We sell electronic toys online, straight to parents. We need a tracked security-alarm toy robot that guards a child's room, for ages six and up.

1. Volume is 100,000 a year. Factory cost without cells should be 12 dollars or less.
2. When switched on, it sounds off, throws an emblem on the wall and then stands guard. When a person crosses within 1 m in front of it, it sounds a siren, flashes and drives forward at 0.25 m/s or more. It then rearms by itself.
3. It runs at 4.5 V from household cells that parents can buy anywhere. Rated power is 2 W.
4. With its arms down it fits our carton tray: 170 mm high, 145 mm wide and 85 mm deep.
5. It weighs no more than 350 g with cells, for postage and for drops.
6. The child can pose the arms, and they stay where they are put.
7. A push of 30 N sideways on a hand, or 50 N backward on the face, breaks nothing.
8. It stays on its feet when it starts, when it meets a wall and on a ramp of 8 degrees, with the arms in any pose.
9. Pieces that come loose in the post cause most of our returns. Nothing may come off when the packed carton falls 1 m. Pushing the toy along by hand must not strip its drive.
10. It is for dry indoor floors, and meets ISO 8124 and IEC 62115. The cells are reached only with a tool, and the fastener stays with the toy.
11. The maker is a plastics moulder with a hand-assembly line. A mould may have two side actions at most, and there is no paint line.

# The design

**What the brief loads**

The hand push is the hard case for the arms: 30 N acts about 69 mm below the shoulder, or 2.1 N m. The face push acts high above the waist. On the 8 degree ramp, at an assumed 280 g, the drive axle needs 0.28 × 9.81 × sin 8° × 13.5 mm = 5 mN m.

**Tracks that only look like tracks**

1. *Rigid tracks over hidden wheels.* Running tracks would need two belts of about 190 mm round six turning wheels, with finger traps and tensioning. The cost aim rules them out. Each track is one hollow ABS moulding, and four floor wheels stand in slots under the pair.
2. *One motor, straight ahead.* The brief asks only for a forward run. A second motor and gearbox for steering would add cost for nothing that was asked.
3. *Width.* The tracks' edges stand 38.5 mm from the middle and the hanging forearms start at 39.6 mm. The toy is then about 130 mm across the hands, inside the tray's 145 mm.

**Keeping a top-heavy guard on its feet**

4. *Three AAA cells, upright in the back.* AA cells would add about 35 g high up. A 44.5 mm cell cannot lie across the 30.4 mm centre base, and lengthwise it would take the drive's room. But the cells now stand 5 mm behind the rear axle.
5. *Weight in the nose.* The motor lies low and forward. Two 8 × 26 mm steel pins, 10 g each, sit ahead of the front axle.
6. *A tail skid.* The wheelbase is only 31 mm, and with the arms swung back I estimate that the toy rears at 8 degrees. A skid between the tracks stands 1.1 mm off the floor, 17 mm behind the rear axle. It touches at about 4 degrees and takes weight off the tyres, so they spin instead of climbing. The controller also builds up speed over 0.3 s.

**From 9,000 rpm to a walking pace**

7. *Four equal spur stages.* Each is 26:10, so the train is 2.6⁴ = 46:1. The axle turns at 197 rpm, and 27 mm tyres give 0.28 m/s. Two stages would need 68-tooth wheels of 17 mm radius at this module of 0.5, and the axle is only 13.5 mm above the floor. Three of the gears come from one mould.
8. *Torque.* The motor gives 0.6 mN m at that speed. With 65% passing the gears, 0.6 × 46 × 0.65 is nearly 18 mN m. I rate it at 17, against the 5 that the ramp needs.
9. *A ratchet clutch on the axle.* A child will push the toy along. Two sprung acetal pawls let go at an estimated 24 mN m, before the teeth suffer.
10. *Bearings.* The 2 mm shaft ends run greased in moulded holes of 2.15 mm. The drive axle steps up to 3.4 mm where its gear runs loose.

**Arms that pose and do not snap**

11. *Shoulder.* A hollow peg with a 12.3 mm neck and an 18 mm flange is trapped as the body shells close. The neck sees 2,070 N mm / 175 mm³ = 12 MPa. A rubber ring, squeezed by a sixth, gives about 45 mN m of friction against the arm's own 6.
12. *Elbow.* It is rigid, since a pivot would cost another friction joint at a narrow section. A PVC I-beam, 8.8 × 7 mm, runs into both arm sections. It sees 30 N × 46 mm / 82 mm³ = 17 MPa.
13. *Hands.* The three fingers share one root, trapped between the forearm's halves. A peg on that root locks an eye on the thumb. None of these has a glue joint of its own, but the halves round them are cemented.
14. *Shared halves.* The upper arm is symmetrical front to back, so one pair of moulds serves both sides. The forearms are handed.

**A waist that takes a shove in the face**

15. The base ends in a lug, 3.6 × 36 mm, caught between the body shells on two 3 mm pins and a screw. In plain bending, 50 N × 75 mm would put 48 MPa in it, too much for ABS. So the back of the hips also seats on the base's waist column, about 15 mm behind the lug. The lug is then mostly pulled: 50 × 78 / 15 = 260 N, or under 3 MPa across its holes.

**A face that sees and projects**

16. *Tripwire.* A pulsed 940 nm lamp and a phototransistor look forward. The sensor sits back in a hooded eye, so that the lamp beside it does not blind it. Only the pulsed light is amplified, so room light matters little.
17. *Projector.* One barrel holds an LED and a printed film behind an acrylic lens of 20 mm focal length. A key on the barrel and a flat on the film keep the emblem upright.
18. *Colour without paint.* The orange visor insert, black shoulder pads and pale grille are separate mouldings. The chest is milky polycarbonate, lit by the board behind it.

**Cells, door and leads**

19. The door hooks in below and closes with one M2.5 screw into a brass insert. A clip on the screw's neck keeps it on the door, as IEC 62115 asks. It backs out 4 mm, enough to free its thread.
20. A slide switch in the plus lead is the only stop control. A resettable fuse and polarity guard follow it.
21. The supply, speaker and motor plugs are of three different series, so they cannot be swapped. The motor's leads rise through a slot in the base's roof.

**Making**

- Shells, door, visor, arms, tracks, wheels, gearbox and small fittings: moulded ABS, with 0.6 degrees of draft on plain features and 2 degrees on the sculpted halves. Only the base (one slide) and the upper arm's inner half (two) need side actions.
- Elbows, fingers and thumbs: moulded PVC. Tyres: moulded TPE. Chest: moulded polycarbonate. Lens: moulded acrylic.
- Compound gears and clutch: moulded acetal. Pinion and axle gear: moulded PA6.
- Axles: headed and knurled steel wire.
- Contacts: stamped brass. Springs: coiled. Slide: die-cut PET film. Board: FR4, with parts on one side.
- Bought: motor, speaker, switch, LEDs, sensor, connectors, rings, pins, insert, clip and screws.

**Assembly and service**

1. Build the axle, gearbox and motor. Screw them into the base, add the nose weights and the cover, and press on the wheels.
2. Screw on the tracks and press in the wheel faces, which hide the screws.
3. Lay thumb, fingers and elbow in the forearm, cement the arm's halves, and add the pad and the friction ring.
4. Fit optics to the visor, visor to the face, and chest, grille and speaker to the front.
5. Fit contacts, switch and board to the rear shell.
6. Lay the base in the rear shell and drive the waist screw. Plug in the leads, lay in the arms, close the shells and drive the other four screws from behind.
7. Fit the cells and door. For service, the body opens by four rear screws, the fifth frees the base, and the wheel faces pry out.

**Check against the brief**

- Cost: not costed. Rigid tracks, one motor, equal gears and shared arm halves serve it. A priced parts list and assembly times must be set against the 12 dollars before release.
- Guard cycle and sensing at 1 m: to be tested. I expect a much weaker signal at 2 m.
- Speed: 0.28 m/s at the motor's rated point; to be tested on part-used cells and under the 2 W limit.
- 4.5 V: met, by 3 × 1.5 V. 2 W: missed as drawn. With everything on at once, an alarm takes an estimated 0.65 A × 4.5 V = 2.9 W, and no current limit is in the model yet. The controller must read the current and pulse the motor to hold the whole to 0.44 A, or 0.44 × 4.5 = 1.98 W, and the siren and the lights must go by turns while the toy drives. Whether the motor leaves enough for a loud siren has to be measured.
- Tray: met, at about 152 × 130 × 74 mm against 170 × 145 × 85 mm.
- Mass: met by estimate, at 230 to 280 g with cells against 350 g. To be weighed.
- Arms hold their pose: to be tested.
- 30 N on a hand: the sums hold for a short push: 12 MPa in the shoulder's neck and 17 MPa in the elbow, where ABS and rigid PVC yield at about 40 MPa. They leave out the notches at both roots, the cemented seams and the shoulder sockets, which must be worked out and tested. Held for long, I estimate that the arm bears only 27 N. The brief sets no time, so this is open: the elbow's shank must grow, unless the buyer confirms a short push.
- 50 N on the face: to be tested.
- Staying upright: to be tested. With its arms back the toy will sit on its skid at times.
- Carton drop and hand pushing: to be tested.
- Standards: the captive door screw is in place; the rest is to be tested.
- Side actions and paint: met, with two slides at most in a mould, as allowed, and no painted piece.
- Accepted limits: it does not steer or reverse.
- Not yet agreed with the buyer: it will not climb a mat edge of 2 mm, for which the tracks and skid would have to stand higher, and its arms are not made for a push of 30 N that lasts.

design.py (build123d, millimetres) builds the pieces and their assembly, and ends with product, the parts list, where each made piece names the folder of its shop programs. Its other words: bodies: what moves as one, the first standing still; joins: how the copies of a body hold; joints: a tree, each at 0 in the pose drawn; holds_by: the pair that keeps a setting, or hand, or load; stops: copies that meet at the end of a range; couples: gears, screws, belts and cables; rolls: how it runs on the floor; cables: drawn only; order: each copy with the way it comes from, and how far; show: about six seconds of the product at work; along: threaded on before the wire is fixed; yearly: how many are made in a year; spec: the ratings, loads, sizes and flows of such a product; drives: what moves each axis. Part 1 of 3:

FILE: design.py
import functools
import math
from bisect import bisect
from itertools import accumulate

from build123d import *


# Room-guard toy robot. It faces -y, its left arm is at +x, and its body shells meet at y = 0.
WALL = 1.7
THIN = 1.3  # wall of the small mouldings
DRAFT = 0.6
LEAN = 2.0  # draft of the sculpted halves at their seam
GAP = 0.1  # round a cover in its recess
PILOT, CLEAR, BOSS, WELL = 1.7, 2.4, 4.2, 4.8  # for 2.2 mm thread-forming screws
WELL_OUT, WELL_FLOOR, SPIGOT = 7.2, 1.6, 0.8
PIN, WAIST_PIN = 2.0, 3.0  # moulded locating pins
PLAY, LEAD = 0.2, 0.4  # across a pin or spigot in its hole, and the lead-in at a hole's mouth

# Head: a barrel with domed ends
HEAD_Z, HEAD_R, HEAD_DEPTH = 125.5, 26, 24
HEAD_STRAIGHT, HEAD_HALF = 19.5, 37.5

# Torso, from the hips up. A row is: z and half width at the seam, the wall's lift, then (depth, fullness, rise) of the front and of the back.
TORSO = [
    (45.0, 13.0, 1.0, (24.0, 2.6, 0.9), (12.0, 2.2, 0.5)),
    (45.8, 17.5, 1.0, (27.0, 2.8, 0.9), (14.0, 2.2, 0.5)),
    (48.0, 21.0, 0.8, (28.6, 3.0, 0.9), (16.0, 2.2, 0.6)),
    (51.5, 23.0, 0.6, (29.0, 3.0, 0.9), (17.0, 2.2, 0.6)),
    (57.5, 23.4, 0.7, (29.0, 3.0, 0.9), (18.0, 2.2, 0.7)),
    (60.5, 24.6, 0.9, (29.0, 3.0, 0.9), (18.6, 2.2, 0.7)),
    (62.0, 27.5, 1.0, (29.0, 3.3, 0.9), (19.2, 2.2, 0.7)),
    (62.6, 31.5, 1.0, (29.0, 3.8, 0.9), (19.8, 2.2, 0.7)),
    (64.5, 34.0, 0.6, (29.0, 4.0, 0.9), (20.8, 2.3, 0.7)),
    (70.0, 35.2, 0.4, (29.2, 4.0, 0.8), (23.0, 2.6, 0.7)),
    (77.5, 37.8, 0.4, (29.4, 4.0, 0.7), (25.0, 3.0, 0.7)),
    (79.5, 39.0, 0.4, (30.8, 4.5, 0.6), (25.3, 3.0, 0.7)),
    (83.0, 40.2, 0.2, (30.5, 4.5, 0.5), (25.8, 3.0, 0.7)),
]
# Above these each shell has rows of its own. The back's end in their z at the middle: the yoke's bevel swings from shoulder to shoulder.
BREAST = [
    (89.5, 41.0, 0.1, (29.4, 4.3, -0.3)),
    (92.5, 41.0, 0.0, (29.0, 4.2, -2.0)),
    (103.0, 41.0, 0.0, (27.5, 4.0, -8.5)),
    (114.0, 40.8, -0.5, (25.8, 3.6, -14.8)),
    (118.2, 40.2, -0.9, (23.8, 3.4, -15.2)),
    (119.8, 39.0, -1.2, (21.8, 3.3, -15.0)),
]
YOKE = [
    (89.5, 41.0, 0.1, (26.0, 3.0, 0.7), 84.8),
    (103.0, 41.0, 0.1, (26.4, 3.0, 0.7), 87.6),
    (110.5, 40.9, 0.2, (26.6, 3.0, 0.7), 89.5),
    (113.5, 40.8, 0.2, (28.0, 3.4, 0.5), 92.5),
    (115.5, 40.7, -0.1, (27.9, 3.4, 0.0), 103.5),
    (117.0, 40.5, -0.5, (27.0, 3.5, -0.7), 114.0),
    (118.2, 40.2, -0.9, (25.9, 3.6, -0.9), 118.2),
    (119.8, 39.0, -1.2, (24.4, 3.6, -0.9), 119.8),
]
HIP_Z, HIP_SLOPE = TORSO[0][0], TORSO[0][3][2] / TORSO[0][3][0]
COLLAR_Z, COLLAR_SLOPE = BREAST[-1][0], -BREAST[-1][3][2] / BREAST[-1][3][0]
HEAD_SCREWS = [(-31.5, 125), (31.5, 125)]
BELLY_SCREWS, BELLY_JOINT = [(-26.5, 72), (26.5, 72)], -6
WAIST_SCREW, WAIST_PINS = (0, 55), [(-12.3, 53.6), (12.3, 53.6)]
LUG, LUG_HALF, LUG_TOP = 1.8, 18, 59.5  # the base's lug: half its thickness and width, and its top; 4 mm stand round each pin's hole
WEB, WEB_TOP = 1.1, 62.4  # webs brace the posts that hold the lug
WELLS = [*((x, 0, z) for x, z in HEAD_SCREWS), *((x, BELLY_JOINT, z) for x, z in BELLY_SCREWS), (WAIST_SCREW[0], LUG, WAIST_SCREW[1])]
WELL_SEATS = [(x, y + WELL_FLOOR + SPIGOT, z) for x, y, z in WELLS]

# Chest and grille
CHEST_BOTTOM, CHEST_TOP, CHEST_END = 78.6, 99.6, -9
CHEST_SCREWS = [(-33, 92), (33, 92)]
CHEST_PILOT = 1.9  # wider than in ABS, as polycarbonate crazes round a tight screw
GRILLE_HALF, GRILLE_TOP, GRILLE_SEAT, GRILLE_PROUD = 12.9, 71.4, -23.3, 0.25
SLOTS, SLOT_PITCH, SLOT_WIDTH, SLOT_BOTTOM, SLOT_TOP = 7, 3.35, 2.0, 50.2, 69.9
BAR_DEPTH = 3  # the bars bear a thumb's push
COLUMN_Y, COLUMN_R, COLUMN_END, COLUMN_BACK = -12.8, 14, -15.5, 16.3
SPEAKER_Z, SPEAKER_D, SPEAKER_DEPTH, CLAMP_HALF = 61, 23, 4.8, 16.5
BAFFLE = GRILLE_SEAT + WALL

# Visor, projector and sensor
VISOR_Z, VISOR_LENGTH, VISOR_HEIGHT, VISOR_RIM = 127, 57, 25, 3
VISOR_SEAT, INSERT_FACE, VISOR_FRONT = -18.4, -20, -22.6
DOME, DOME_R, DOME_FRONT = (-7, 126.5), 15, -31.2
EYE_X, EYE_R, EYE_TUBE, SENSOR_Y = 16.8, 6.3, 6.2, -19.6  # the eye's bore hoods the sensor from the beam lamp
LAMP, LAMP_Y = (8.6, 133.5), -20.2
LENS_D, LENS_EDGE, LENS_OPEN, LENS_SAG = 13, 1.2, 10.8, 1.6  # 20 mm focal length
LENS_Y = DOME_FRONT + 1.2 + LENS_EDGE
FILM_GAP, FILM, FILM_D, FILM_FLAT, HOLDER_LENGTH = 18.7, 0.2, 9.4, 4.0, 9.9
KEY_WIDTH, KEY_REACH, KEY_START = 1.4, 7.7, 4.2  # the barrel's key, under it

# Battery bay for three AAA cells (IEC LR03, 10.5 x 44.5), and its door
CELL_PITCH, CELL_Y, CELL_LENGTH = 12, 14.1, 44.3
BAY_HALF, BAY_BOTTOM, BAY_TOP, BAY_FLOOR, LEDGE = 17.7, 79.5, 131.5, 8.8, 19.5
DOOR_BOTTOM, DOOR_TOP, DOOR_HALF, DOOR_WIDEST = 77.4, 133.4, 19.8, (21.6, 95)
TAB_HALF, TAB_SEAT, DOOR_SCREW_Z, DOOR_SCREW_Y = 4.4, 17.3, 137.3, 19
DOOR_THREAD, DOOR_SCREW_LENGTH, NECK_D, NECK_LENGTH = 2.5, 10, 1.9, 6.2  # captive (IEC 62115): it backs 4 mm out before its clip meets the thread
CLIP_D, CLIP, CLIP_ROOM = 4.5, 0.5, 2.7  # DIN 6799 1.9, and the depth of its recess under the tab
NUT_D, NUT_HEIGHT, NUT_Y = 3.5, 4, TAB_SEAT - CLIP_ROOM - WALL  # a heat-set insert, behind a wall that takes the screw's pull
HOOK_X, HOOK_WIDTH, HOOK_Y = 14, 4, (20.2, 21.4)
STRIP, DIMPLE, DIMPLE_D, CONTACT_HALF, CONTACT_SLOT, TAB_END = 0.3, 0.9, 2.6, 5.3, 0.5, 4
CONTACT_WIDTH, CONTACT_CORNER, TAB_WIDTH, TAB_HOLE = 10.7, 0.6, 2.6, 1.2
BARB_WIDTH, BARB_LENGTH, BARB_RISE, BARB_OFF, KERF = 1.2, 8, 4.3, 3.3, 0.03  # a lanced tongue beside each dimple
LINK_BARBS, TERMINAL_BARBS = (BARB_OFF - CELL_PITCH / 2, CELL_PITCH / 2 - BARB_OFF), (-BARB_OFF,)
SPRING_D, SPRING_WIRE, SPRING_COILS, SPRING_FREE = 5.5, 0.5, 4, 9.5
SPRING_FITTED = BAY_TOP - BAY_BOTTOM - CELL_LENGTH - 2 * STRIP - DIMPLE

# Power switch, in the round boss of the lower back
BULGE_Z, BULGE_R, BULGE_Y = 63.3, 16.4, 26.8
SWITCH_Z, SWITCH_Y, SWITCH_EARS, SWITCH_TRAVEL, LEVER = 67, 18, 12.5, 4, 3
SLIDER_PLATE = BULGE_Y - WALL - 1 - SWITCH_Y  # its corners clear the curved wall at both ends of the travel
SLIDER_KNOB, SLIDER_SOCKET = SLIDER_PLATE + 3, SLIDER_PLATE + 1

# Main board, behind the chest: places on it are x and z from its middle
BOARD_Z, BOARD_Y, BOARD_SIZE, BOARD_THICK = 94, 1.6, (44, 36), 1.6
BOARD_SCREWS, BOARD_RESTS, BOARD_CORNER, REST_HOLE = [(-14, 13), (14, -9)], [(14, 13), (-14, -9)], 2, 2.2
# JST headers: pitch, reach past the end pin, above and below the pins, height, height with the plug, and the pins' holes
XH, PH, ZH = (2.5, 2.45, 2.35, 3.4, 7, 9.8, 1), (2, 1.95, 1.7, 2.8, 6, 8, 0.75), (1.5, 1.5, 1.3, 2.2, 4.5, 5.8, 0.73)
# Place, ways and series. Each pair of leads has a series of its own, so that its plug mates with no other pair's socket; none reaches the face's.
SOCKETS = {"supply": (7.3, -13.5, 2, XH), "speaker": (-0.5, -13.5, 2, ZH), "motor": (-8, -13.5, 2, PH), "face": (0, 13.5, 6, PH)}

# Arms, hanging, with z from the shoulder. A row is: z, centre and half width along y, the wall's lift, then (depth, fullness, rise) outside and inside the seam.
SHOULDER_Z, RIGHT_ARM_RAISED = 106, 36
SHOULDER_IN, SHOULDER_OUT, SHOULDER_BORE = 37.2, 41.6, 12.5
FLANGE_D, FLANGE, PEG_BORE, PEG_PAD, PEG_ROOT = 18, 3, 5.5, 3, 0.6  # 30 N sideways at the claw is 12 MPa in the peg, 67 N is 27
RING_BORE, RING_CORD = 12, 1.5  # the friction ring, squeezed by a sixth: 45 mN m when greased, against the arm's 6
RING_SEAT, RING_DEPTH = 14.8, 1.9  # its groove is in the shells, so that the peg keeps its full section
RING_X = SHOULDER_OUT - RING_DEPTH / 2
CHEEK_X, CHEEK_Y, CHEEK_BOTTOM, GUSSET_X = 35.5, (-9.4, -16), 86, 30  # a cheek behind each wing of the chest carries the socket's front half
ARM_WALL, UPPER_SEAM, FORE_SEAM = 1.8, 45.5, 51.8
UPPER_ARM = [
    (-23.0, 0, 7.2, 1.0, (10.9, 4.0, 0.4), (2.6, 3.0, 0.2)),
    (-21.5, 0, 8.6, 0.7, (11.7, 4.0, 0.3), (3.0, 3.0, 0.2)),
    (-15.0, 0, 11.6, 0.2, (13.0, 4.2, 0.2), (3.7, 3.5, 0.2)),
    (-5.0, 0, 13.0, 0.0, (13.9, 4.2, 0.0), (3.7, 4.0, 0.0)),
    (4.0, 0, 12.6, -0.2, (13.7, 3.8, -3.0), (3.7, 4.0, -0.1)),
    (10.0, 0, 10.4, -0.8, (13.3, 3.5, -6.8), (3.6, 3.5, -0.3)),
    (13.2, 0, 7.4, -1.2, (12.9, 3.5, -8.9), (3.2, 3.0, -0.5)),
    (14.1, 0, 5.4, -1.3, (12.6, 3.5, -9.2), (2.6, 3.0, -0.6)),
]
FOREARM = [
    (-62.5, -11.5, 6.4, 1.1, (6.0, 2.1, 0.4), (4.0, 2.3, 1.8)),
    (-61.3, -11.2, 8.6, 1.0, (8.4, 2.1, 0.4), (7.2, 2.4, 3.6)),
    (-58.0, -10.2, 10.8, 0.7, (10.4, 2.0, 0.4), (10.2, 2.6, 4.4)),
    (-53.0, -8.6, 12.6, 0.3, (11.9, 1.9, 0.3), (11.8, 2.6, 3.0)),
    (-46.0, -6.4, 13.2, 0.0, (12.4, 1.9, 0.0), (12.2, 2.6, 1.0)),
    (-38.0, -3.6, 11.4, -0.3, (9.8, 2.0, -0.8), (11.4, 2.6, -0.5)),
    (-32.0, -1.5, 8.6, -0.7, (7.2, 2.3, -1.6), (10.2, 2.5, -1.3)),
    (-28.8, -0.6, 6.8, -1.0, (5.7, 2.5, -2.0), (9.0, 2.5, -1.6)),
]
ELBOW_TOP, ELBOW_BOTTOM = UPPER_ARM[0][0], FOREARM[-1][0]
# The elbow's shank is an I-beam that bears in an end wall and a bulkhead of each section: 30 N sideways at the claw is 17 MPa, 67 N is 37
SHANK_X, SHANK_HALF, SHANK_WALL, EAR_HALF, EAR = (45.6, 54.4), 3.5, 2.2, 5.2, 2
COLLAR, SKIRT = [(-9, 3.8), (-6.3, 6.5), (0, 7), (2.2, 6.6), (4.8, 3.8)], 0.95  # x from the forearm's seam and half width; the skirt lies between the forearm's points
BULKHEADS, BULKHEAD, FIT = (-9.2, -39), 1.3, 0.05
UPPER_PINS, FORE_PINS = [(-7.5, -5), (7.5, -5)], [(0, -46)]
PAD_LENGTH, PAD_WIDTH, PAD_HEIGHT = 14.6, 9.4, 1.9
PAD_SLOPE = math.degrees(math.atan2(-UPPER_ARM[-1][4][2], UPPER_ARM[-1][4][0]))
PAD_PLACE = Pos(UPPER_SEAM, 0, UPPER_ARM[-1][0]) * Rot(0, PAD_SLOPE, 0) * Pos(7.8, 0, 0)

# Claws, from the tip up. A row is: z, centre along x and y, half width along y, half thickness along x.
FINGER = [(0, 0, 0, 1.1, 1.5), (0.7, 0.1, 0, 2.0, 2.7), (2.5, 0.5, 0, 2.6, 3.9), (5.5, 1.3, 0, 2.8, 4.5), (9.0, 2.6, 0, 2.6, 4.2),
          (12.5, 3.7, 0, 2.0, 3.3), (14.8, 4.1, 0, 1.4, 2.2), (15.8, 4.1, 0, 1.0, 1.1)]
FINGER_TIPS = [(51.5, -21, -65.7), (56, -14, -68.8), (57.8, -7, -68.8)]
THUMB = [(0, 0, 0, 1.1, 1.4), (0.7, 0, 0, 2.0, 2.6), (2.5, 0, 0.1, 2.7, 3.5), (5.5, 0, 0.5, 2.95, 3.9), (9.0, 0, 1.5, 2.95, 3.8), (12.0, 0, 2.7, 2.4, 3.3), (13.4, 0, 3.3, 1.3, 2.2)]
THUMB_TIP = (44.4, -20, -57.6)
PALM_FRONT, PALM_BOTTOM, SCALLOP = -20.5, -62.3, -59.2  # the forearm's points between the fingers end at the last
ROOT_TOP, ROOT_BACK, ROOT_WALL = -48, -2.5, 2  # the fingers' common root, behind the forearm's wall
HAND_PIN, HAND_PIN_D, THUMB_ROOT, THUMB_ROOT_HALF = (-12, -51), 2.4, 2.8, 3  # its peg passes through an eye on the thumb's root

# The base and all in it is drawn from the side: u is the robot's y, v its z and w its x.
# The outline runs round three dummy wheels, each (u, v, radius of the belt).
HUBS = [(-30, 17, 14.4), (8, 17, 14.4), (4.5, 39, 11.8)]
TRACK_SCREWS = [HUBS[0][:2], HUBS[2][:2]]  # under two of the wheel faces
BASE_HALF, TRACK_OUT, PLATE_FACE, DISH_FLOOR, TRACK_WALL = 15.2, 38.5, 37.3, 33.9, 1.5
RIBS, RIB_HEIGHT, RIB_WIDTH = 32, 1.1, 2.6
BIG_FACE, SMALL_FACE, FACE_PEG = 12.8, 9.2, 5
FACE_RADII = [BIG_FACE, BIG_FACE, SMALL_FACE]
TRACK_SEAT = BASE_HALF + GAP + SPIGOT + WELL_FLOOR
COVER, PEG_RIBS, RIB_BITE = 1.6, 6, 0.05
WEIGHT_D, WEIGHT_LENGTH, WEIGHT_ORBIT, WEIGHT_ANGLES = 8, 26, 7.7, (148, 226)  # two in the nose keep the idlers down
# The tail skid meets the floor when the robot rears by 4 degrees, and then takes the weight off the tyres, so that they spin.
# With the arms swung back it still rights itself from 21 degrees, and starts up a slope of 10
SKID, SKID_HALF = [(11, 5, 2), (20, 3.3, 2), (26, 3.1, 2), (19.5, 12, 1.6)], 11
SKID_POCKET = [(17.8, 4, 0.9), (24.6, 3.7, 0.9), (21.4, 7.5, 0.9)]

# Drive: four spur stages of module 0.5, 46 to 1 in all
MODULE, SHIFT, BACKLASH = 0.5, 0.3, 0.1
PINION_TEETH, WHEEL_TEETH = 10, 26
SHAFT, GEAR_BORE, BEARING, AXLE_HALF = 2, 2.1, 2.15, 21.5  # the shafts run greased in moulded holes
PIN_HOLE = 2.08  # the gears' pins are pressed into the gearbox, and slip into the motor plate
JOURNAL, JOURNAL_PLAY, CLUTCH_SEAT = 3.4, 0.1, 2.4  # steps of the drive axle: the clutch passes clear over a wheel's knurl, and stops against the gear's journal
PRESS = 0.02  # on the plain shaft; the knurls stand 0.12 larger, so they bite in and still pass the bearings
MOTOR_AT, AXLE_AT, IDLER_AT = (-15, 26), (9, 13.5), (-22, 8)
MOTOR_FACE, MOTOR_D, MOTOR_FLATS, MOTOR_LENGTH, MOTOR_BOSS = -5, 20.1, 15.1, 25, 6.15  # the 130 can
MOTOR_END, MOTOR_TIP = MOTOR_FACE - MOTOR_LENGTH, MOTOR_FACE + 9.5
MOTOR_KEY = 9, 1.2, 1.5  # length, thickness and height of the plate's rib against the can's flat
MOTOR_TABS = [(MOTOR_AT[0] + way * 6.6, MOTOR_AT[1] + 3.2) for way in (-1, 1)]
GEAR_START, GEAR_STEP, GEAR_FACE, GEAR_LENGTH = -2.2, 2.6, 1.9, 4.7
PINION_W, PINION_LENGTH, PINION_D = GEAR_START - 0.6, 4, 6.1  # its tips pass the hole for the motor's boss
PIN_LENGTH, PIN_SEAT = 10, 1.9  # ISO 2338 pins, and how far each reaches toward the motor plate
AXLE_GEAR_W, CUP_W, CLUTCH_W, CLUTCH_END, FLOAT = 5.6, 8.3, 9.2, 12, 0.15
CUP_OUT, CUP_R, NOTCHES, NOTCH_DEPTH, NOTCH_STEEP, NOTCH_FLAT = 6.5, 5.2, 10, 0.3, 1.8, 20  # the last two: degrees round the cup that each flank takes
PAWLS, PAWL_R, PAWL_WIDTHS, PAWL_SLOT, PAWL_ARC, PAWL_PRELOAD = 2, 4.9, (1.35, 1.1, 0.85), 1.3, 110, 0.02  # each tapers from its root to its tip
BOX_IN, BOX_OUT, TUBE_END, TUBE_D = MOTOR_FACE + THIN, BASE_HALF - WALL, 15.9, 4.5
BOX_SCREWS = [(-3, 34), (-22.8, 14.5), (15.5, 23.5)]
BOX_MOUNT = (-6, 8.3)  # with the first of those, it holds the gearbox to the base
WHEEL_W, WHEEL_WIDTH, TYRE, IDLER_WIDTH = 16.2, 7, 2, 6.5
STAGE = MODULE * (PINION_TEETH + WHEEL_TEETH) / 2


def step(point, length, angle):
    return point[0] + length * math.cos(math.radians(angle)), point[1] + length * math.sin(math.radians(angle))


def polar(r, angle):
    return step((0, 0), r, angle)


def heading(a, b):
    return math.degrees(math.atan2(b[1] - a[1], b[0] - a[0]))


GEARS_AT = [step(MOTOR_AT, STAGE, -65)]
GEARS_AT.append(step(GEARS_AT[0], STAGE, 30))
SPAN = math.dist(GEARS_AT[1], AXLE_AT)
GEARS_AT.append(step(GEARS_AT[1], STAGE, heading(GEARS_AT[1], AXLE_AT) + math.degrees(math.acos(SPAN / (2 * STAGE)))))
WEIGHTS = [step(HUBS[0], WEIGHT_ORBIT, angle) for angle in WEIGHT_ANGLES]
WEIGHT_W = COVER - BASE_HALF + GAP
GEARS_W = [GEAR_START + k * GEAR_STEP for k in range(3)]
BOX_OUTLINE = [(*IDLER_AT, 3.3), (*AXLE_AT, 8.8), (*BOX_SCREWS[2], 3.2), (*BOX_SCREWS[0], 3.2), (*MOTOR_AT, 11.3)]

FRONT = Plane.XZ  # sketches in x and z, raised toward the viewer
SIDE = Plane.YZ  # sketches in y and z, raised toward +x
X, Y, Z = Vector(1, 0, 0), Vector(0, 1, 0), Vector(0, 0, 1)


def slope(degrees):
    return math.tan(math.radians(degrees))


def post(at, way, d, length, draft=DRAFT):
    """A boss or a cored hole: d across where it starts, and wider by the draft along its way."""
    plane = Plane(Vector(at), z_dir=way)
    return Solid.make_cone(d / 2, d / 2 + length * slope(draft), length, plane) if draft else Solid.make_cylinder(d / 2, length, plane)


def pilot(at, way, depth, d=PILOT):
    """The cored hole for a thread-forming screw, of its nominal size 3 mm in."""
    return post(at, way, d + 6 * slope(DRAFT), depth, -DRAFT)


def mouth(at, way, d):
    """The lead-in of a hole of d that starts at this point and runs along way."""
    return Solid.make_cone(d / 2 + LEAD, d / 2 - GAP, LEAD + GAP, Plane(Vector(at), z_dir=way))


def peg(at, way, d, length):
    """A plain pin with a chamfered end."""
    return Plane(Vector(at), z_dir=way) * turned((0, 0), (d / 2, 0), (d / 2, length - 0.3), (d / 2 - 0.3, length), (0, length))


def block(x0, x1, y0, y1, z0, z1):
    return Solid.make_box(abs(x1 - x0), abs(y1 - y0), abs(z1 - z0), Plane((min(x0, x1), min(y0, y1), min(z0, z1))))


def drafted(outline, plane, start, end, grow=0, draft=DRAFT):
    """A prism over outline(grow) from start to end above the plane, wider by the draft toward the end."""
    return Solid.make_loft([plane.offset(start) * outline(grow), plane.offset(end) * outline(grow + abs(end - start) * slope(draft))], ruled=True)


def parted(outline, plane, half, grow=0):
    """A prism that is drafted both ways from its plane."""
    return Solid.make_loft([plane.offset(w) * outline(grow - abs(w) * slope(DRAFT)) for w in (-half, 0, half)], ruled=True)


def oblong(u0, u1, v0, v1):
    return lambda g: Wire.make_polygon([(u0 - g, v0 - g), (u1 + g, v0 - g), (u1 + g, v1 + g), (u0 - g, v1 + g)])


def symmetric(*points):
    """A closed outline from its right half, bottom to top. A point with a third number is the middle of an arc."""
    ring = [*points, *((-p[0], *p[1:]) for p in points[::-1] if p[0])]
    ends = [k for k, p in enumerate(ring) if len(p) == 2]
    edges = []
    for a, b in zip(ends, ends[1:] + ends[:1]):
        middle = ring[(a + 1) % len(ring)]
        edges.append(Edge.make_three_point_arc(ring[a], middle[:2], ring[b]) if len(middle) == 3 else Edge.make_line(ring[a], ring[b]))
    return Wire(edges)


def belt_line(circles, grow=0):
    """The outline that a belt takes round circles (u, v, radius), listed anticlockwise."""
    ways = [math.atan2(b[1] - a[1], b[0] - a[0]) - math.acos((a[2] - b[2]) / math.dist(a[:2], b[:2])) for a, b in zip(circles, circles[1:] + circles[:1])]
    rim = lambda c, a: Vector(c[0] + (c[2] + grow) * math.cos(a), c[1] + (c[2] + grow) * math.sin(a))
    edges = []
    for k, circle in enumerate(circles):
        start, turn = ways[k - 1], (ways[k] - ways[k - 1]) % math.tau
        edges.append(Edge.make_three_point_arc(*(rim(circle, start + turn * t) for t in (0, 0.5, 1))))
        edges.append(Edge.make_line(rim(circle, ways[k]), rim(circles[(k + 1) % len(circles)], ways[k])))
    return Wire(edges)


def belt(circles):
    return lambda grow: belt_line(circles, grow)


def turned(*points):
    """A body of revolution about z, from (r, z) points. A point with a third number is the middle of an arc."""
    with BuildPart() as body:
        with BuildSketch(Plane.XZ):
            with BuildLine():
                for k, point in enumerate(points):
                    if len(point) == 3:
                        ThreePointArc(points[k - 1], point[:2], points[(k + 1) % len(points)])
                    elif len(points[k - 1]) == 2:
                        Line(points[k - 1], point)
            make_face()
        revolve(axis=Axis.Z)
    return body.part


def facing(x, y, z, way):
    """The place of a round piece whose own z points along way in y."""
    return Pos(x, y, z) * Rot(-90 * way, 0, 0)


# Sculpted bodies


def arch(half, depth, fullness, place):
    """Half a rounded outline, from +half over depth to -half, leaning in by the draft. Fullness 2 is an ellipse, 6 nearly square."""
    lean = min(slope(LEAN) * depth, 0.3 * half)
    turns = [k * math.pi / 400 for k in range(401)]
    highs = [abs(math.sin(t)) ** (2 / fullness) if 0 < k < 400 else 0 for k, t in enumerate(turns)]
    fine = [Vector((half - lean * h) * math.copysign(abs(math.cos(t)) ** (2 / fullness), math.cos(t)), depth * h) for t, h in zip(turns, highs)]
    run = [0, *accumulate((b - a).length for a, b in zip(fine, fine[1:]))]
    spots = [(bisect(run, s := run[-1] * k / 12) - 1, s) for k in range(1, 12)]
    points = [fine[0], *(fine[i] + (fine[i + 1] - fine[i]) * ((s - run[i]) / (run[i + 1] - run[i])) for i, s in spots), fine[-1]]
    ways = [Vector(-lean, way * depth).normalized() * (run[-1] / 12) for way in (1, -1)]
    return Edge.make_spline([place(p.X, p.Y) for p in points], [place(w.X, w.Y) - place(0, 0) for w in ways], parameters=list(range(13)), scale=False)


def even(rows, count):
    """Rows at even steps, on curves that pass through the given ones and never overshoot them."""
    steps = [math.hypot(b[0] - a[0], max(abs(v - u) for u, v in zip(a[1:], b[1:]))) for a, b in zip(rows, rows[1:])]
    rates = [[(v - u) / h for u, v in zip(a, b)] for a, b, h in zip(rows, rows[1:], steps)]
    slopes = [rates[0], *([2 * p * q / (p + q) if p * q > 0 else 0 for p, q in zip(a, b)] for a, b in zip(rates, rates[1:])), rates[-1]]
    out = []
    for i in range(count):
        s, k = i * sum(steps) / (count - 1), 0
        while k < len(steps) - 1 and s > steps[k]:
            s, k = s - steps[k], k + 1
        t, h = s / steps[k], steps[k]
        out.append([(1 + 2 * t) * (1 - t) ** 2 * a + t * (1 - t) ** 2 * h * p + t * t * (3 - 2 * t) * b + t * t * (t - 1) * h * q
                    for a, b, p, q in zip(rows[k], rows[k + 1], slopes[k], slopes[k + 1])])
    return out


def half_body(rows, second, inset, count, across, deep, seam=0):
    """One half of a sculpted body, lofted along z. With an inset it is the room inside."""
    sections = []
    for z, centre, half, lift, *sides in even([(*r[:4], *r[4], *r[5], *r[6:]) for r in rows], count):
        (depth, fullness, rise), sag = sides[3:6] if second else sides[:3], z - sides[6] if sides[6:] else 0
        place = lambda u, v: X * seam + across * (centre + u) + deep * v + Z * (z + lift * inset + rise * v / depth - sag * (v / (depth - inset)) ** 3)
        edge = arch(half - inset, depth - inset, fullness, place)
        sections.append(Wire([edge, Edge.make_line(edge @ 1, edge @ 0)]))
    return Solid.make_loft(sections)


@functools.cache
def torso(side, inset=0):
    """The torso's front (side -1) or back (side 1)."""
    rows = [(z, 0, half, lift, *shapes, z) for z, half, lift, *shapes in TORSO]
    rows += [(z, 0, half, lift, shape, shape, *(middle or [z])) for z, half, lift, shape, *middle in (YOKE if side > 0 else BREAST)]
    return half_body(rows, side > 0, inset, 72 if side > 0 else 56, X, Y * side)


@functools.cache
def head(side, inset=0):
    """The head's front (side -1) or back (side 1)."""
    radius, dome = HEAD_R - inset, HEAD_HALF - HEAD_STRAIGHT - inset
    with BuildPart() as barrel:
        with BuildSketch(Plane.XY):
            with Locations((-HEAD_STRAIGHT, 0), (HEAD_STRAIGHT, 0)):
                Ellipse(dome, radius)
            Rectangle(2 * HEAD_STRAIGHT, 2 * radius)
            split(bisect_by=Plane.XZ, keep=Keep.BOTTOM)
        revolve(axis=Axis.X, revolution_arc=180)
    half = barrel.part.rotate(Axis.X, -90 * side)
    return Pos(0, 0, HEAD_Z) * half.transform_geometry(Matrix([[1, 0, 0, 0], [0, (HEAD_DEPTH - inset) / radius, 0, 0], [0, 0, 1, 0]]))


@functools.cache
def upper_arm(side, inset=0):
    """The left upper arm outside (side 1) or inside (side -1) its seam."""
    return half_body(UPPER_ARM, side < 0, inset, 22, Y, X * side, UPPER_SEAM)


@functools.cache
def forearm(side, inset=0):
    """The left forearm outside (side 1) or inside (side -1) its seam."""
    return half_body(FOREARM, side < 0, inset, 22, Y, X * side, FORE_SEAM)


def claw(rows, grow=0, open_to=0):
    """A finger or thumb. With open_to 1 or -1 it is the seat for one, open toward that side in x."""
    sections = []
    for z, x, y, half, thick in even(rows, 16):
        z += grow * (2 * z / rows[-1][0] - 1)
        edges = [arch(half + grow, thick + grow, 2.6, lambda u, v: Vector(x + way * v, y + u, z)) for way in (1, -1) if way != open_to]
        if open_to:
            corners = [edges[0] @ 1, *(Vector(x + open_to * 16, y + way * (half + grow + 0.4), z) for way in (-1, 1)), edges[0] @ 0]
            edges += [Edge.make_line(a, b) for a, b in zip(corners, corners[1:])]
        sections.append(Wire(edges))
    return Solid.make_loft(sections)


# Outlines of windows and recesses, each grown by g


def chest_outline(g):
    return symmetric((27, CHEST_BOTTOM - g), (35.5 + 0.55 * g, 81.3 - 0.83 * g, 0), (42.5 + g, 89 - 0.7 * g), (42.5 + g, 115.5 + 4 * g),
                     (34 - 0.65 * g, 104.3 + 0.76 * g, 0), (21, CHEST_TOP + g))


def grille_outline(g, bottom=40):
    return symmetric((GRILLE_HALF + g, bottom - g), (GRILLE_HALF + g, 65.6), (11.8 + 0.9 * g, 68.2 + 0.5 * g, 0), (9 + 0.3 * g, 70.1 + g), (0, GRILLE_TOP + g, 0))


def door_outline(g):
    half, low, high, r = DOOR_HALF + g, DOOR_BOTTOM - g, DOOR_TOP + g, 1.5
    return symmetric((half - r, low), (half - 0.3 * r, low + 0.3 * r, 0), (half, low + r), (DOOR_WIDEST[0] + g, DOOR_WIDEST[1], 0), (half, COLLAR_Z),
                     (half, high - r), (half - 0.3 * r, high - 0.3 * r, 0), (half - r, high))


def tab_outline(g, top=DOOR_SCREW_Z):
    return symmetric((TAB_HALF + g, DOOR_TOP - 0.4 - g), (TAB_HALF + g, top), (0, top + TAB_HALF + g, 0))


def visor_outline(g):
    reach = (VISOR_LENGTH - VISOR_HEIGHT) / 2
    return belt_line([(-reach, VISOR_Z, VISOR_HEIGHT / 2), (reach, VISOR_Z, VISOR_HEIGHT / 2)], g)


def chest_window(grow=0):
    return drafted(chest_outline, FRONT, -CHEST_END, 34, grow)


def grille_recess(grow=0):
    return drafted(grille_outline, FRONT, -GRILLE_SEAT - grow, 34, grow)


def visor_recess(grow=0):
    return drafted(visor_outline, FRONT, -VISOR_SEAT - grow, 30, grow + GAP) + post((DOME[0], VISOR_SEAT + grow, DOME[1]), -Y, 2 * (DOME_R + grow + GAP), 12)


def door_recess(grow=0):
    """The bay, the door's ledge and the seat of its tab."""
    return [drafted(oblong(-BAY_HALF, BAY_HALF, BAY_BOTTOM, BAY_TOP), FRONT, grow - BAY_FLOOR, -LEDGE - 1, grow),
            drafted(door_outline, FRONT, grow - LEDGE, -32, grow),
            drafted(lambda g: tab_outline(g, DOOR_SCREW_Z + 2.2), FRONT, grow - TAB_SEAT, -26, grow)]


def bulge(inset=0):
    """The round boss of the lower back."""
    flat, round_ = 9, 8.4 - inset
    middle = BULGE_Y - 8.4
    edge = math.asin((BULGE_R - flat) / 8.4)
    spot = lambda a: (flat + round_ * math.sin(a), middle + round_ * math.cos(a))
    return facing(0, 0, BULGE_Z, 1) * turned((0, 9 - inset), (spot(edge)[0] + 0.4, 9 - inset), spot(edge), (*spot(edge / 2), 0), spot(0), (0, BULGE_Y - inset))


HIP_NOTCH = [(-12.5, 40), (-12, 47.6), (0, 51.1), (7, 50.9), (12.5, 48.6), (17, 45), (18.5, 40)]


def hip_notch():
    """Where the top of the base and of its tracks rises into the hips."""
    sides = [(y, z + 1.3 * (0 <= y <= 17)) for y, z in HIP_NOTCH]
    cut = lambda points, x0, x1: Solid.extrude(Face(SIDE.offset(x0) * Wire.make_polygon(points)), X * (x1 - x0))
    return cut(HIP_NOTCH, -BASE_HALF, BASE_HALF) + cut(sides, BASE_HALF, 30) + cut(sides, -30, -BASE_HALF)


def shoulder_walls(side, grow=0):
    """The flat lands inside the torso's sides, on which the arms' flanges bear."""
    return [drafted(oblong(way * 43 - 5, way * 43 + 5, 70, COLLAR_Z), FRONT, side, -30 * side, 43 - 5 - SHOULDER_IN - grow) for way in (-1, 1)]


def shoulder_bosses(side):
    rings = [post((way * (SHOULDER_IN + 2), 0, SHOULDER_Z), X * way, FLANGE_D - 0.4, SHOULDER_OUT - SHOULDER_IN - 2, 0) for way in (-1, 1)]
    return [ring & block(-50, 50, 0, 10 * side, 0, 150) for ring in rings]


def shoulder_bores():
    """Chamfered inside for the root of the arm's flange, and stepped outside for the friction ring."""
    r, ring, floor = SHOULDER_BORE / 2, RING_SEAT / 2, SHOULDER_OUT - RING_DEPTH
    socket = turned((0, SHOULDER_IN - 1), (r + LEAD, SHOULDER_IN - 1), (r + LEAD, SHOULDER_IN), (r, SHOULDER_IN + LEAD), (r, floor), (ring, floor), (ring, SHOULDER_OUT + 1), (0, SHOULDER_OUT + 1))
    return [Pos(0, 0, SHOULDER_Z) * Rot(0, 90 * way, 0) * Rot(0, 0, 90) * socket for way in (-1, 1)]


def shoulder_cheeks(back, front, draft=DRAFT):
    """They thicken the front shell's sides ahead of the arms' flanges, from the chest's lugs up to the collar."""
    return [drafted(oblong(*sorted((way * CHEEK_X, way * 45)), CHEEK_BOTTOM, COLLAR_Z), FRONT, -back, -front, 0, draft) for way in (-1, 1)]


@functools.cache
def chest_opening():
    """The chest's window, less what stays of the cheeks behind its wings."""
    return chest_window().cut(*(cheek & torso(-1, WALL + PLAY) for cheek in shoulder_cheeks(CHEEK_Y[0] + 1, CHEEK_Y[1], -DRAFT)))


def shoulder_gussets():
    """They tie each cheek to the collar, at the height of the shoulder."""
    return [drafted(oblong(*sorted((way * GUSSET_X, way * 40)), SHOULDER_Z, SHOULDER_Z + WALL), FRONT, -CHEEK_Y[0] + 0.2, 30) for way in (-1, 1)]


def hollow(outer, room, inside, far=None):
    """A shell: the outer body less its room, with bosses and ribs standing in it. What they have in the far block, beyond the seam, is kept too."""
    shell = outer.cut(room.cut(*inside))
    return shell.fuse(*(end for part in inside if (end := part & far) and end.volume > 1e-6)) if far else shell


# Body


@functools.cache
def front_room(inset):
    return torso(-1, inset).cut(grille_recess(inset), *shoulder_walls(-1, WALL - inset))


def make_front_shell():
    clamp_y = BAFFLE + SPEAKER_DEPTH
    inside = [post((x, BELLY_JOINT + SPIGOT, z), -Y, BOSS, 25) for x, z in BELLY_SCREWS]
    inside += [post((x, -LUG - GAP, z), -Y, WAIST_PIN + 2, 24) for x, z in WAIST_PINS]
    inside += [drafted(oblong(x - WEB / 2, x + WEB / 2, HIP_Z, z), FRONT, LUG + 0.5, 26) for x, z in WAIST_PINS]
    inside += [post((way * CLAMP_HALF, clamp_y, SPEAKER_Z), -Y, BOSS, 11) for way in (-1, 1)]
    inside += [post((0, BAFFLE + 2.8, SPEAKER_Z), -Y, SPEAKER_D + 2.6, 12, 1) - post((0, BAFFLE, SPEAKER_Z), Y, SPEAKER_D + 0.2, 4, 1)]  # the speaker's seat
    inside += [drafted(oblong(x + way * 3.2 - 6.7, x + way * 3.2 + 6.7, z - 4, z + 4), FRONT, -CHEST_END - WALL, -CHEST_END + 1) for (x, z), way in zip(CHEST_SCREWS, (-1, 1))]
    inside += [*shoulder_cheeks(CHEEK_Y[0], -30), *shoulder_gussets()]
    with BuildPart() as shell:
        add(hollow(torso(-1).fuse(*shoulder_bosses(-1)), front_room(WALL), inside))
        add([chest_opening(), grille_recess(), hip_notch(), head(-1, -GAP), *shoulder_bores()], mode=Mode.SUBTRACT)
        add(post((0, BAFFLE + 1, SPEAKER_Z), -Y, SPEAKER_D - 4, 4, 0), mode=Mode.SUBTRACT)  # the speaker's port
        add([pilot((x, BELLY_JOINT + SPIGOT, z), -Y, 8.5) for x, z in BELLY_SCREWS], mode=Mode.SUBTRACT)
        add([post((x, -LUG, z), -Y, WAIST_PIN + 0.35, 16, -0.8) for x, z in WAIST_PINS], mode=Mode.SUBTRACT)
        add([pilot((way * CLAMP_HALF, clamp_y, SPEAKER_Z), -Y, 6) for way in (-1, 1)], mode=Mode.SUBTRACT)
        add([post((x, CHEST_END + 3, z), -Y, CLEAR, 4, 0) for x, z in CHEST_SCREWS], mode=Mode.SUBTRACT)
    return shell.part


def make_chest():
    """Milky, so that the board's lamps shine through it."""
    inside = [post((x, CHEST_END, z), -Y, BOSS, 22) for x, z in CHEST_SCREWS]
    with BuildPart() as chest:
        add(hollow(torso(-1), torso(-1, WALL), inside))
        add(chest_window(-GAP), mode=Mode.INTERSECT)
        add([pilot((x, CHEST_END, z), -Y, 12, CHEST_PILOT) for x, z in CHEST_SCREWS], mode=Mode.SUBTRACT)
    return chest.part


def grille_pocket(inset, rim):
    return torso(-1, inset - GRILLE_PROUD) & drafted(lambda g: grille_outline(g, HIP_Z + 1.2), FRONT, 22, 34, -GAP - rim, -DRAFT)


def grille_slots():
    slots = []
    for k in range(SLOTS):
        x = (k - SLOTS // 2) * SLOT_PITCH
        top = SLOT_TOP - 0.024 * x * x
        slots.append(drafted(belt([(x, SLOT_BOTTOM + SLOT_WIDTH / 2, SLOT_WIDTH / 2), (x, top - SLOT_WIDTH / 2, SLOT_WIDTH / 2)]), FRONT, 24, 32, -0.08, 0.8))
    return slots


def under_hips(y):
    return HIP_Z - 0.15 - HIP_SLOPE * y


def make_grille():
    """The speaker's grille, and under it the front of the waist column."""
    seat = GRILLE_SEAT - 0.05
    with BuildPart() as column:
        with BuildSketch(SIDE):
            Polygon((COLUMN_END, 30), (COLUMN_END, under_hips(COLUMN_END)), (seat, under_hips(seat)), (seat, HIP_Z + 1.8), (-28, HIP_Z + 1.8), (-28, 30), align=None)
        extrude(amount=COLUMN_R + 1, both=True)
        with BuildSketch(Plane.XY):
            with Locations((0, COLUMN_Y)):
                Circle(COLUMN_R)
                Circle(COLUMN_R - THIN, mode=Mode.SUBTRACT)
        extrude(amount=60, mode=Mode.INTERSECT)
        add(Solid.extrude(Face(SIDE.offset(-20) * belt_line(HUBS, GAP)), X * 40), mode=Mode.SUBTRACT)
        add(post((0, COLUMN_Y, HIP_Z + 0.3), Z, 2 * COLUMN_R - THIN, 1.3, 0) & block(-20, 20, -30, seat, 40, 50))  # its roof
    with BuildPart() as grille:
        add(torso(-1, -GRILLE_PROUD))
        add(drafted(grille_outline, FRONT, -seat, 34, -GAP, -DRAFT), mode=Mode.INTERSECT)
        add(grille_pocket(BAR_DEPTH, 1), mode=Mode.SUBTRACT)
        add(grille_slots(), mode=Mode.SUBTRACT)
        add(column.part)
    return grille.part


@functools.cache
def face_room(inset):
    return head(-1, inset).cut(visor_recess(inset))


def under_collar():
    points = [(1, COLLAR_Z - 2.5 + COLLAR_SLOPE), (-30, COLLAR_Z - 2.5 - 30 * COLLAR_SLOPE), (-30, 90), (1, 90)]
    return Solid.extrude(Face(SIDE.offset(-45) * Wire.make_polygon(points)), X * 90)


def optic_holes(start, length):
    """The holes for the projector's barrel and its key, the sensor's tube and the beam lamp."""
    holes = [post((x, start, z), -Y, d, length, 0) for (x, z), d in ((DOME, LENS_D + 0.6), ((EYE_X, VISOR_Z), EYE_TUBE + PLAY), (LAMP, 4.2))]
    return [*holes, drafted(keyway, FRONT, -start, length - start, LEAD, 0)]


def keyway(g):
    return oblong(DOME[0] - KEY_WIDTH / 2, DOME[0] + KEY_WIDTH / 2, DOME[1] - KEY_REACH - PLAY, DOME[1] - LENS_D / 2 + 1)(g)


def make_face_shell():
    """It nests in the collar, and takes the two screws of the head."""
    inside = [post((x, SPIGOT, z), -Y, BOSS, 22) for x, z in HEAD_SCREWS]
    with BuildPart() as shell:
        add(hollow(head(-1), face_room(WALL), inside, block(-50, 50, 0, 5, 100, 150)))
        add([visor_recess(), under_collar(), *optic_holes(VISOR_SEAT + 3, 5)], mode=Mode.SUBTRACT)
        add([pilot((x, SPIGOT, z), -Y, 13.5) for x, z in HEAD_SCREWS], mode=Mode.SUBTRACT)
    return shell.part


@functools.cache
def back(inset=0):
    return torso(1, inset).fuse(head(1, inset), bulge(inset))


@functools.cache
def rear_room(inset):
    return back(inset).cut(*door_recess(inset), *shoulder_walls(1, WALL - inset))


def hook_slots():
    return [drafted(oblong(way * HOOK_X - HOOK_WIDTH / 2, way * HOOK_X + HOOK_WIDTH / 2, DOOR_BOTTOM - 2.2, DOOR_BOTTOM + 0.1), FRONT, -HOOK_Y[1] - GAP, -16, 0.2) for way in (-1, 1)]


def bay_ribs():
    """Dividers between the cells, and the lips behind which the contacts slide."""
    low, high = BAY_BOTTOM + CONTACT_SLOT + 0.1, BAY_TOP - CONTACT_SLOT - 0.1
    ribs = [drafted(oblong(x - 0.55, x + 0.55, low + 0.5, high - 0.5), FRONT, -CELL_Y, 0.5 - BAY_FLOOR) for x in (-CELL_PITCH / 2, CELL_PITCH / 2)]
    for x, half in ((-BAY_HALF, 1.4), (-CELL_PITCH / 2, 2), (CELL_PITCH / 2, 2), (BAY_HALF, 1.4)):
        ribs += [drafted(oblong(x - half, x + half, z, z + 1), FRONT, -CELL_Y - 1.5, 0.5 - BAY_FLOOR) for z in (low, high - 1)]
    # a web keeps each terminal from the link beside it
    ribs += [drafted(oblong(x - 0.55, x + 0.55, z - 1, z + 1), FRONT, -CELL_Y - 1, 0.5 - BAY_FLOOR) for x, z in ((CELL_PITCH / 2, BAY_BOTTOM), (-CELL_PITCH / 2, BAY_TOP))]
    return ribs


def contact_windows():
    """In both ends of the bay: grooves in which the contacts' barbs catch, and a slot for the terminal's tab."""
    window = lambda x, z, half, end: drafted(oblong(x - half, x + half, *sorted((z - way * 0.8, z + way * 0.45))), FRONT, -end, WALL + 1 - BAY_FLOOR)
    barbs = [*(x - CELL_PITCH / 2 for x in LINK_BARBS), *(x + CELL_PITCH for x in TERMINAL_BARBS)]
    windows = []
    for way, z in ((1, BAY_BOTTOM), (-1, BAY_TOP)):
        windows += [window(way * x, z, BARB_WIDTH / 2 + 0.2, CELL_Y + BARB_LENGTH / 2 + 0.1) for x in barbs]
        windows.append(window(way * CELL_PITCH, z, TAB_WIDTH / 2 + 0.15, BAY_FLOOR + 0.5))
    return windows


def clip_recess(grow=0):
    return post((0, TAB_SEAT - CLIP_ROOM - grow, DOOR_SCREW_Z), Y, CLIP_D + 0.8 + 2 * grow, CLIP_ROOM + 1)


def make_rear_shell():
    inside = [post(at, Y, WELL_OUT, 36) for at in WELLS]
    inside += [drafted(oblong(x + way * 4 - 2, x + way * 4 + 2, z - 1.6, z + 1.6), FRONT, 0, -14) for (x, z), way in zip(HEAD_SCREWS, (-1, 1))]  # tie each head well to the wall
    inside += [post((x, LUG, z), Y, BOSS, 26) + post((x, LUG, z), -Y, WAIST_PIN, 2 * LUG + 4, -DRAFT) for x, z in WAIST_PINS]
    inside += [drafted(oblong(x - WEB / 2, x + WEB / 2, z, WEB_TOP), FRONT, -LUG - 0.5, -28) for x, z in (*WAIST_PINS, WAIST_SCREW)]
    inside += [post((way * SWITCH_EARS, SWITCH_Y, SWITCH_Z), Y, BOSS, 9) for way in (-1, 1)]
    inside += [post((x, BOARD_Y, BOARD_Z + z), Y, BOSS, 6.5) for x, z in BOARD_SCREWS]
    inside += [post((x, BOARD_Y, BOARD_Z + z), Y, 3.2, 6.5) + post((x, BOARD_Y, BOARD_Z + z), -Y, PIN, 2.6, 0) for x, z in BOARD_RESTS]
    inside += [post((0, NUT_Y - NUT_HEIGHT - LEAD, DOOR_SCREW_Z), Y, 8.6, TAB_SEAT - NUT_Y + NUT_HEIGHT - LEAD)]
    with BuildPart() as shell:
        add(hollow(back().fuse(*shoulder_bosses(1)), rear_room(WALL), inside, block(-50, 50, -10, 0, 40, 150)))
        add([*door_recess(), hip_notch(), *shoulder_bores()], mode=Mode.SUBTRACT)
        add(bay_ribs())
        add([*hook_slots(), *contact_windows()], mode=Mode.SUBTRACT)
        add([post(at, Y, WELL, 36) for at in WELL_SEATS], mode=Mode.SUBTRACT)
        add([post(at, Y, CLEAR, 4, 0) for at in WELLS], mode=Mode.SUBTRACT)
        add([post(at, Y, BOSS + PLAY, SPIGOT, 0) for at in WELLS[:-1]], mode=Mode.SUBTRACT)
        add([pilot((way * SWITCH_EARS, SWITCH_Y, SWITCH_Z), Y, 6.6) for way in (-1, 1)], mode=Mode.SUBTRACT)
        add([pilot((x, BOARD_Y, BOARD_Z + z), Y, 5.8) for x, z in BOARD_SCREWS], mode=Mode.SUBTRACT)
        add([post((0, NUT_Y, DOOR_SCREW_Z), -Y, NUT_D, NUT_HEIGHT + 1, 0), mouth((0, NUT_Y - NUT_HEIGHT - LEAD, DOOR_SCREW_Z), Y, NUT_D)], mode=Mode.SUBTRACT)
        add([post((0, NUT_Y, DOOR_SCREW_Z), Y, DOOR_THREAD + 0.3, 3, 0), clip_recess()], mode=Mode.SUBTRACT)
        with BuildSketch(FRONT.offset(WALL - BULGE_Y)):  # the slider's bevelled window
            with Locations((0, SWITCH_Z)):
                Rectangle(11.6, 6.2)
        with BuildSketch(FRONT.offset(-BULGE_Y)):
            with Locations((0, SWITCH_Z)):
                Rectangle(15, 8)
        loft(ruled=True, mode=Mode.SUBTRACT)
        add(block(-5.8, 5.8, BULGE_Y - 3, BULGE_Y - WALL, SWITCH_Z - 3.1, SWITCH_Z + 3.1), mode=Mode.SUBTRACT)
    return shell.part


def door_pocket(inset):
    return back(inset) & drafted(door_outline, FRONT, 1 - LEDGE, -32, -0.15 - 0.8 * inset, -DRAFT)


def make_door():
    ribs = [drafted(oblong(-22, 22, z - 0.5, z + 0.5), FRONT, -LEDGE, -30) for z in (90, 105, 122)]  # they keep the cells down
    with BuildPart() as door:
        add(drafted(door_outline, FRONT, -LEDGE, -32, -0.15, -DRAFT))
        add(back(), mode=Mode.INTERSECT)
        add(door_pocket(WALL).cut(*ribs), mode=Mode.SUBTRACT)
        add(drafted(tab_outline, FRONT, -TAB_SEAT, -26, -0.15, -DRAFT) & head(1, 0.15))
        add(block(-3, 3, LEDGE + 0.3, LEDGE + 2.5, DOOR_TOP - 1.2, DOOR_TOP + 0.5))
        add([block(way * HOOK_X - HOOK_WIDTH / 2, way * HOOK_X + HOOK_WIDTH / 2, *HOOK_Y, DOOR_BOTTOM - 1.6, DOOR_BOTTOM + 1) for way in (-1, 1)])
        add([post((0, DOOR_SCREW_Y, DOOR_SCREW_Z), Y, 5.3, 5), post((0, TAB_SEAT, DOOR_SCREW_Z), Y, DOOR_THREAD + PLAY, 3, 0)], mode=Mode.SUBTRACT)
    return door.part

def make_slider():
    """Its plate hides the window and keeps it in; its square socket takes the switch's lever."""
    plate = SLIDER_PLATE
    with BuildPart() as slider:
        with BuildSketch(Plane.XY.offset(plate)):
            RectangleRounded(16, 7.6, 1)
        extrude(amount=-1.1)
        add(drafted(oblong(-2.8, 2.8, -2.8, 2.8), Plane.XY, 0.3, plate - 1))
        add(drafted(oblong(-2.6, 2.6, -2.85, 2.85), Plane.XY, SLIDER_KNOB, plate))
        with BuildSketch(Plane.XZ.offset(-2.85)):
            with Locations((0, SLIDER_KNOB)), GridLocations(1.35, 1, 4, 1):
                Circle(0.5)
        extrude(amount=5.7)
        add(drafted(oblong(-LEVER / 2, LEVER / 2, -LEVER / 2, LEVER / 2), Plane.XY, SLIDER_SOCKET, 0.3, PLAY / 2), mode=Mode.SUBTRACT)
    return slider.part


def make_speaker_clamp():
    with BuildPart() as clamp:
        with BuildSketch():
            SlotCenterToCenter(2 * CLAMP_HALF, 6)
            Circle(5)
            with GridLocations(2 * CLAMP_HALF, 1, 2, 1):
                Circle(CLEAR / 2, mode=Mode.SUBTRACT)
        extrude(amount=WALL)
    return clamp.part


# Visor and optics


def dome(inset=0):
    r = DOME_R - inset
    return facing(DOME[0], 0, DOME[1], -1) * turned((0, -VISOR_SEAT - inset), (r, -VISOR_SEAT - inset), (r - 0.15, 23.2 - 0.3 * inset), (r - 3.2 + 0.3 * inset, 28.3 - 0.7 * inset, 0),
                                                    (6.3 - 0.3 * inset, -DOME_FRONT - inset), (0, -DOME_FRONT - inset))


def make_visor():
    """The rim, the projector's dome, two small eyes and the bars between them."""
    eye = turned((0, 0), (EYE_R, 0), (EYE_R - 0.1, 2.2), (5, 4.3, 0), (2.9, 5.3), (2.5, 5.3), (2.3, 6.1), (0, 6.1))
    with BuildPart() as visor:
        add(drafted(visor_outline, FRONT, -VISOR_SEAT, -VISOR_FRONT - 0.8, 0, -1))
        add(drafted(visor_outline, FRONT, -VISOR_FRONT - 0.8, -VISOR_FRONT, -0.25, -35))
        add(drafted(visor_outline, FRONT, -VISOR_SEAT, -VISOR_FRONT - 0.8, -VISOR_RIM, 1), mode=Mode.SUBTRACT)
        add(drafted(visor_outline, FRONT, -VISOR_FRONT - 0.8, -VISOR_FRONT, 0.25 - VISOR_RIM, 35), mode=Mode.SUBTRACT)
        add([facing(way * EYE_X, INSERT_FACE, VISOR_Z, -1) * eye for way in (-1, 1)])
        add([block(0, EYE_X, INSERT_FACE - THIN, INSERT_FACE, VISOR_Z + way * 2.9, VISOR_Z + way * 5.2) for way in (-1, 1)])
        add(post((LAMP[0], INSERT_FACE, LAMP[1]), -Y, 6, 2.4, 0))
        add(dome())
        add(dome(1.5).cut(post((DOME[0], INSERT_FACE - 1.5, DOME[1]), -Y, LENS_D + 2.5, 10, 1)), mode=Mode.SUBTRACT)
        add(drafted(visor_outline, FRONT, -VISOR_SEAT, -INSERT_FACE, 1.1 - VISOR_RIM, 0), mode=Mode.SUBTRACT)  # the insert's rebate
        add(post((EYE_X, INSERT_FACE, VISOR_Z), Y, EYE_TUBE, 3, -1))
        add([post((DOME[0], LENS_Y - LENS_EDGE, DOME[1]), Y, LENS_D + 0.2, 10, 0.8), post((DOME[0], LENS_Y, DOME[1]), -Y, LENS_OPEN + 0.2, 5, 0)], mode=Mode.SUBTRACT)
        add(drafted(keyway, FRONT, -LENS_Y - KEY_START + PLAY, -INSERT_FACE, FIT), mode=Mode.SUBTRACT)
        for x, y, z in ((EYE_X, SENSOR_Y, VISOR_Z), (LAMP[0], LAMP_Y, LAMP[1])):  # seats for 3 mm lamps
            add([post((x, y - 1, z), Y, 4, 6, 1), post((x, y, z), -Y, 3.15, 7, 1)], mode=Mode.SUBTRACT)
    return visor.part


def make_visor_insert():
    with BuildPart() as insert:
        with BuildSketch(FRONT.offset(-VISOR_SEAT)):
            add(Face(visor_outline(1 - VISOR_RIM)))
        extrude(amount=VISOR_SEAT - INSERT_FACE)
        add(optic_holes(VISOR_SEAT + 1, 4), mode=Mode.SUBTRACT)
    return insert.part


def make_lens():
    radius = (LENS_OPEN ** 2 / 4 + LENS_SAG ** 2) / (2 * LENS_SAG)
    with BuildPart() as lens:
        with Locations((0, 0, LENS_EDGE + LENS_SAG - radius)):
            Sphere(radius, rotation=(0, 90, 0))
        add(post((0, 0, LENS_EDGE), Z, LENS_D, LENS_SAG + 1, 0), mode=Mode.INTERSECT)
        add(post((0, 0, 0), Z, LENS_D, LENS_EDGE, 0))
    return lens.part


def film_outline(grow):
    return Face(Wire.make_circle(FILM_D / 2 + grow)) & Face(oblong(-9, 9, -9, FILM_FLAT)(grow))


def make_barrel():
    """It holds the lens at its focal distance from the slide. Its key clocks it in the visor, and the flat in its socket keeps the slide upright."""
    length = FILM_GAP + 3
    with BuildPart() as barrel:
        add(post((0, 0, 0), Z, LENS_D, length))
        chamfer(barrel.edges().sort_by(Axis.Z)[0], 0.3)
        key = oblong(-KEY_WIDTH / 2, KEY_WIDTH / 2, LENS_D / 2 - 0.5, KEY_REACH)
        add(Solid.make_loft([Plane.XY.offset(z) * key(g) for z, g in ((KEY_START, -0.3), (KEY_START + 0.6, 0), (length, (length - KEY_START) * slope(DRAFT)))], ruled=True))
        add([post((0, 0, FILM_GAP - 1.2), -Z, LENS_D - 3, FILM_GAP), post((0, 0, 0), Z, 5, length, 0)], mode=Mode.SUBTRACT)
        with BuildSketch(Plane.XY.offset(FILM_GAP)):
            add(film_outline(0.1))
        extrude(amount=3, mode=Mode.SUBTRACT)
    return barrel.part


def make_slide():
    """Clear film; the emblem is printed on it upside down, and is left off."""
    with BuildPart() as slide:
        with BuildSketch():
            add(film_outline(0))
        extrude(amount=FILM)
    return slide.part


def make_lamp_holder():
    with BuildPart() as holder:
        with BuildSketch():
            add(film_outline(0))
        extrude(amount=2.8)
        add(post((0, 0, HOLDER_LENGTH), -Z, 7.6, HOLDER_LENGTH - 2.8))
        add(post((0, 0, HOLDER_LENGTH), -Z, 5.15, HOLDER_LENGTH), mode=Mode.SUBTRACT)  # for a 5 mm LED
    return holder.part


# Arms


def arm_inside(places, seam, side, bulkhead):
    """A half's bulkhead, and its posts for the pins."""
    wall = drafted(oblong(-20, 20, bulkhead - BULKHEAD / 2, bulkhead + BULKHEAD / 2), SIDE, seam, seam + side * 15)
    return [wall, *(post((seam, y, z), X * side, BOSS, 14) for y, z in places)]


def arm_pins(places, seam):
    return [peg((seam - 1, y, z), X, PIN, 4) for y, z in places]


def arm_sockets(places, seam):
    return [hole for y, z in places for hole in (post((seam, y, z), X, PIN + PLAY, 6, -DRAFT), mouth((seam, y, z), X, PIN + PLAY))]


def shank_notches(seam, side, end, bulkhead):
    """Where the elbow's shank lies in a half's end wall and in its bulkhead."""
    notch = oblong(-SHANK_HALF, SHANK_HALF, min(end, bulkhead) - 1, max(end, bulkhead) + 1)
    return [drafted(notch, SIDE, SHANK_X[side > 0] + side * FIT, seam - side, FIT), drafted(notch, SIDE, seam + side * 0.6, seam - side * 0.1, FIT, 30)]


def pad_hole():
    return post((PAD_PLACE * Pos(0, 0, -0.8)).position - X * 5.5, X, 4.2, 11.5, 0)


def make_upper_arm_outer():
    with BuildPart() as half:
        add(hollow(upper_arm(1), upper_arm(1, ARM_WALL), arm_inside(UPPER_PINS, UPPER_SEAM, 1, BULKHEADS[0])))
        add([*arm_sockets(UPPER_PINS, UPPER_SEAM), *shank_notches(UPPER_SEAM, 1, ELBOW_TOP, BULKHEADS[0]), pad_hole()], mode=Mode.SUBTRACT)
    return half.part


def make_upper_arm_inner():
    """It carries the shoulder's peg: a flange behind the torso's wall, and a plain neck with round roots."""
    neck, flange, face, arm = (SHOULDER_BORE - PLAY) / 2, FLANGE_D / 2, SHOULDER_IN - PLAY, SHOULDER_OUT + PLAY
    root, bow = neck + PEG_ROOT, 0.3 * PEG_ROOT
    pad = post((arm + PEG_PAD, 0, 0), -X, 21, PEG_PAD, 20)
    with BuildPart() as half:
        add(hollow(upper_arm(-1), upper_arm(-1, ARM_WALL), [*arm_inside(UPPER_PINS, UPPER_SEAM, -1, BULKHEADS[0]), pad]))
        add(arm_pins(UPPER_PINS, UPPER_SEAM))
        add(SIDE * turned((0, face - FLANGE), (flange, face - FLANGE), (flange, face - 0.4), (flange - 0.3, face), (root, face), (neck + bow, face + bow, 0), (neck, face + PEG_ROOT),
                          (neck, arm - PEG_ROOT), (neck + bow, arm - bow, 0), (root, arm - 0.01), (root, arm + 1), (0, arm + 1)))
        add(post((SHOULDER_IN - 0.6, 0, 0), X, PEG_BORE, UPPER_SEAM - SHOULDER_IN + 0.6), mode=Mode.SUBTRACT)
    return half.part


def make_shoulder_pad():
    with BuildPart() as pad:
        for z, shrink in ((0, 0), (0.8, 0.3), (1.5, 1.3), (PAD_HEIGHT, 3)):
            with BuildSketch(Plane.XY.offset(z)):
                RectangleRounded(PAD_LENGTH - 3 * shrink, PAD_WIDTH - 2 * shrink, 3.6 - 0.75 * shrink)
        loft()
        add(post((0, 0, -1), Z, 1.6, 1.2, 12))
    return pad.part


def collar_section(x, half):
    """Across the elbow's collar at x: both of its faces are drafted from the middle."""
    low, high, lean = ELBOW_BOTTOM + FIT, ELBOW_TOP - FIT, half * slope(DRAFT)
    return SIDE.offset(x) * Wire.make_polygon([(0, low), (half, low + lean), (half, high - lean), (0, high), (-half, high - lean), (-half, low + lean)])
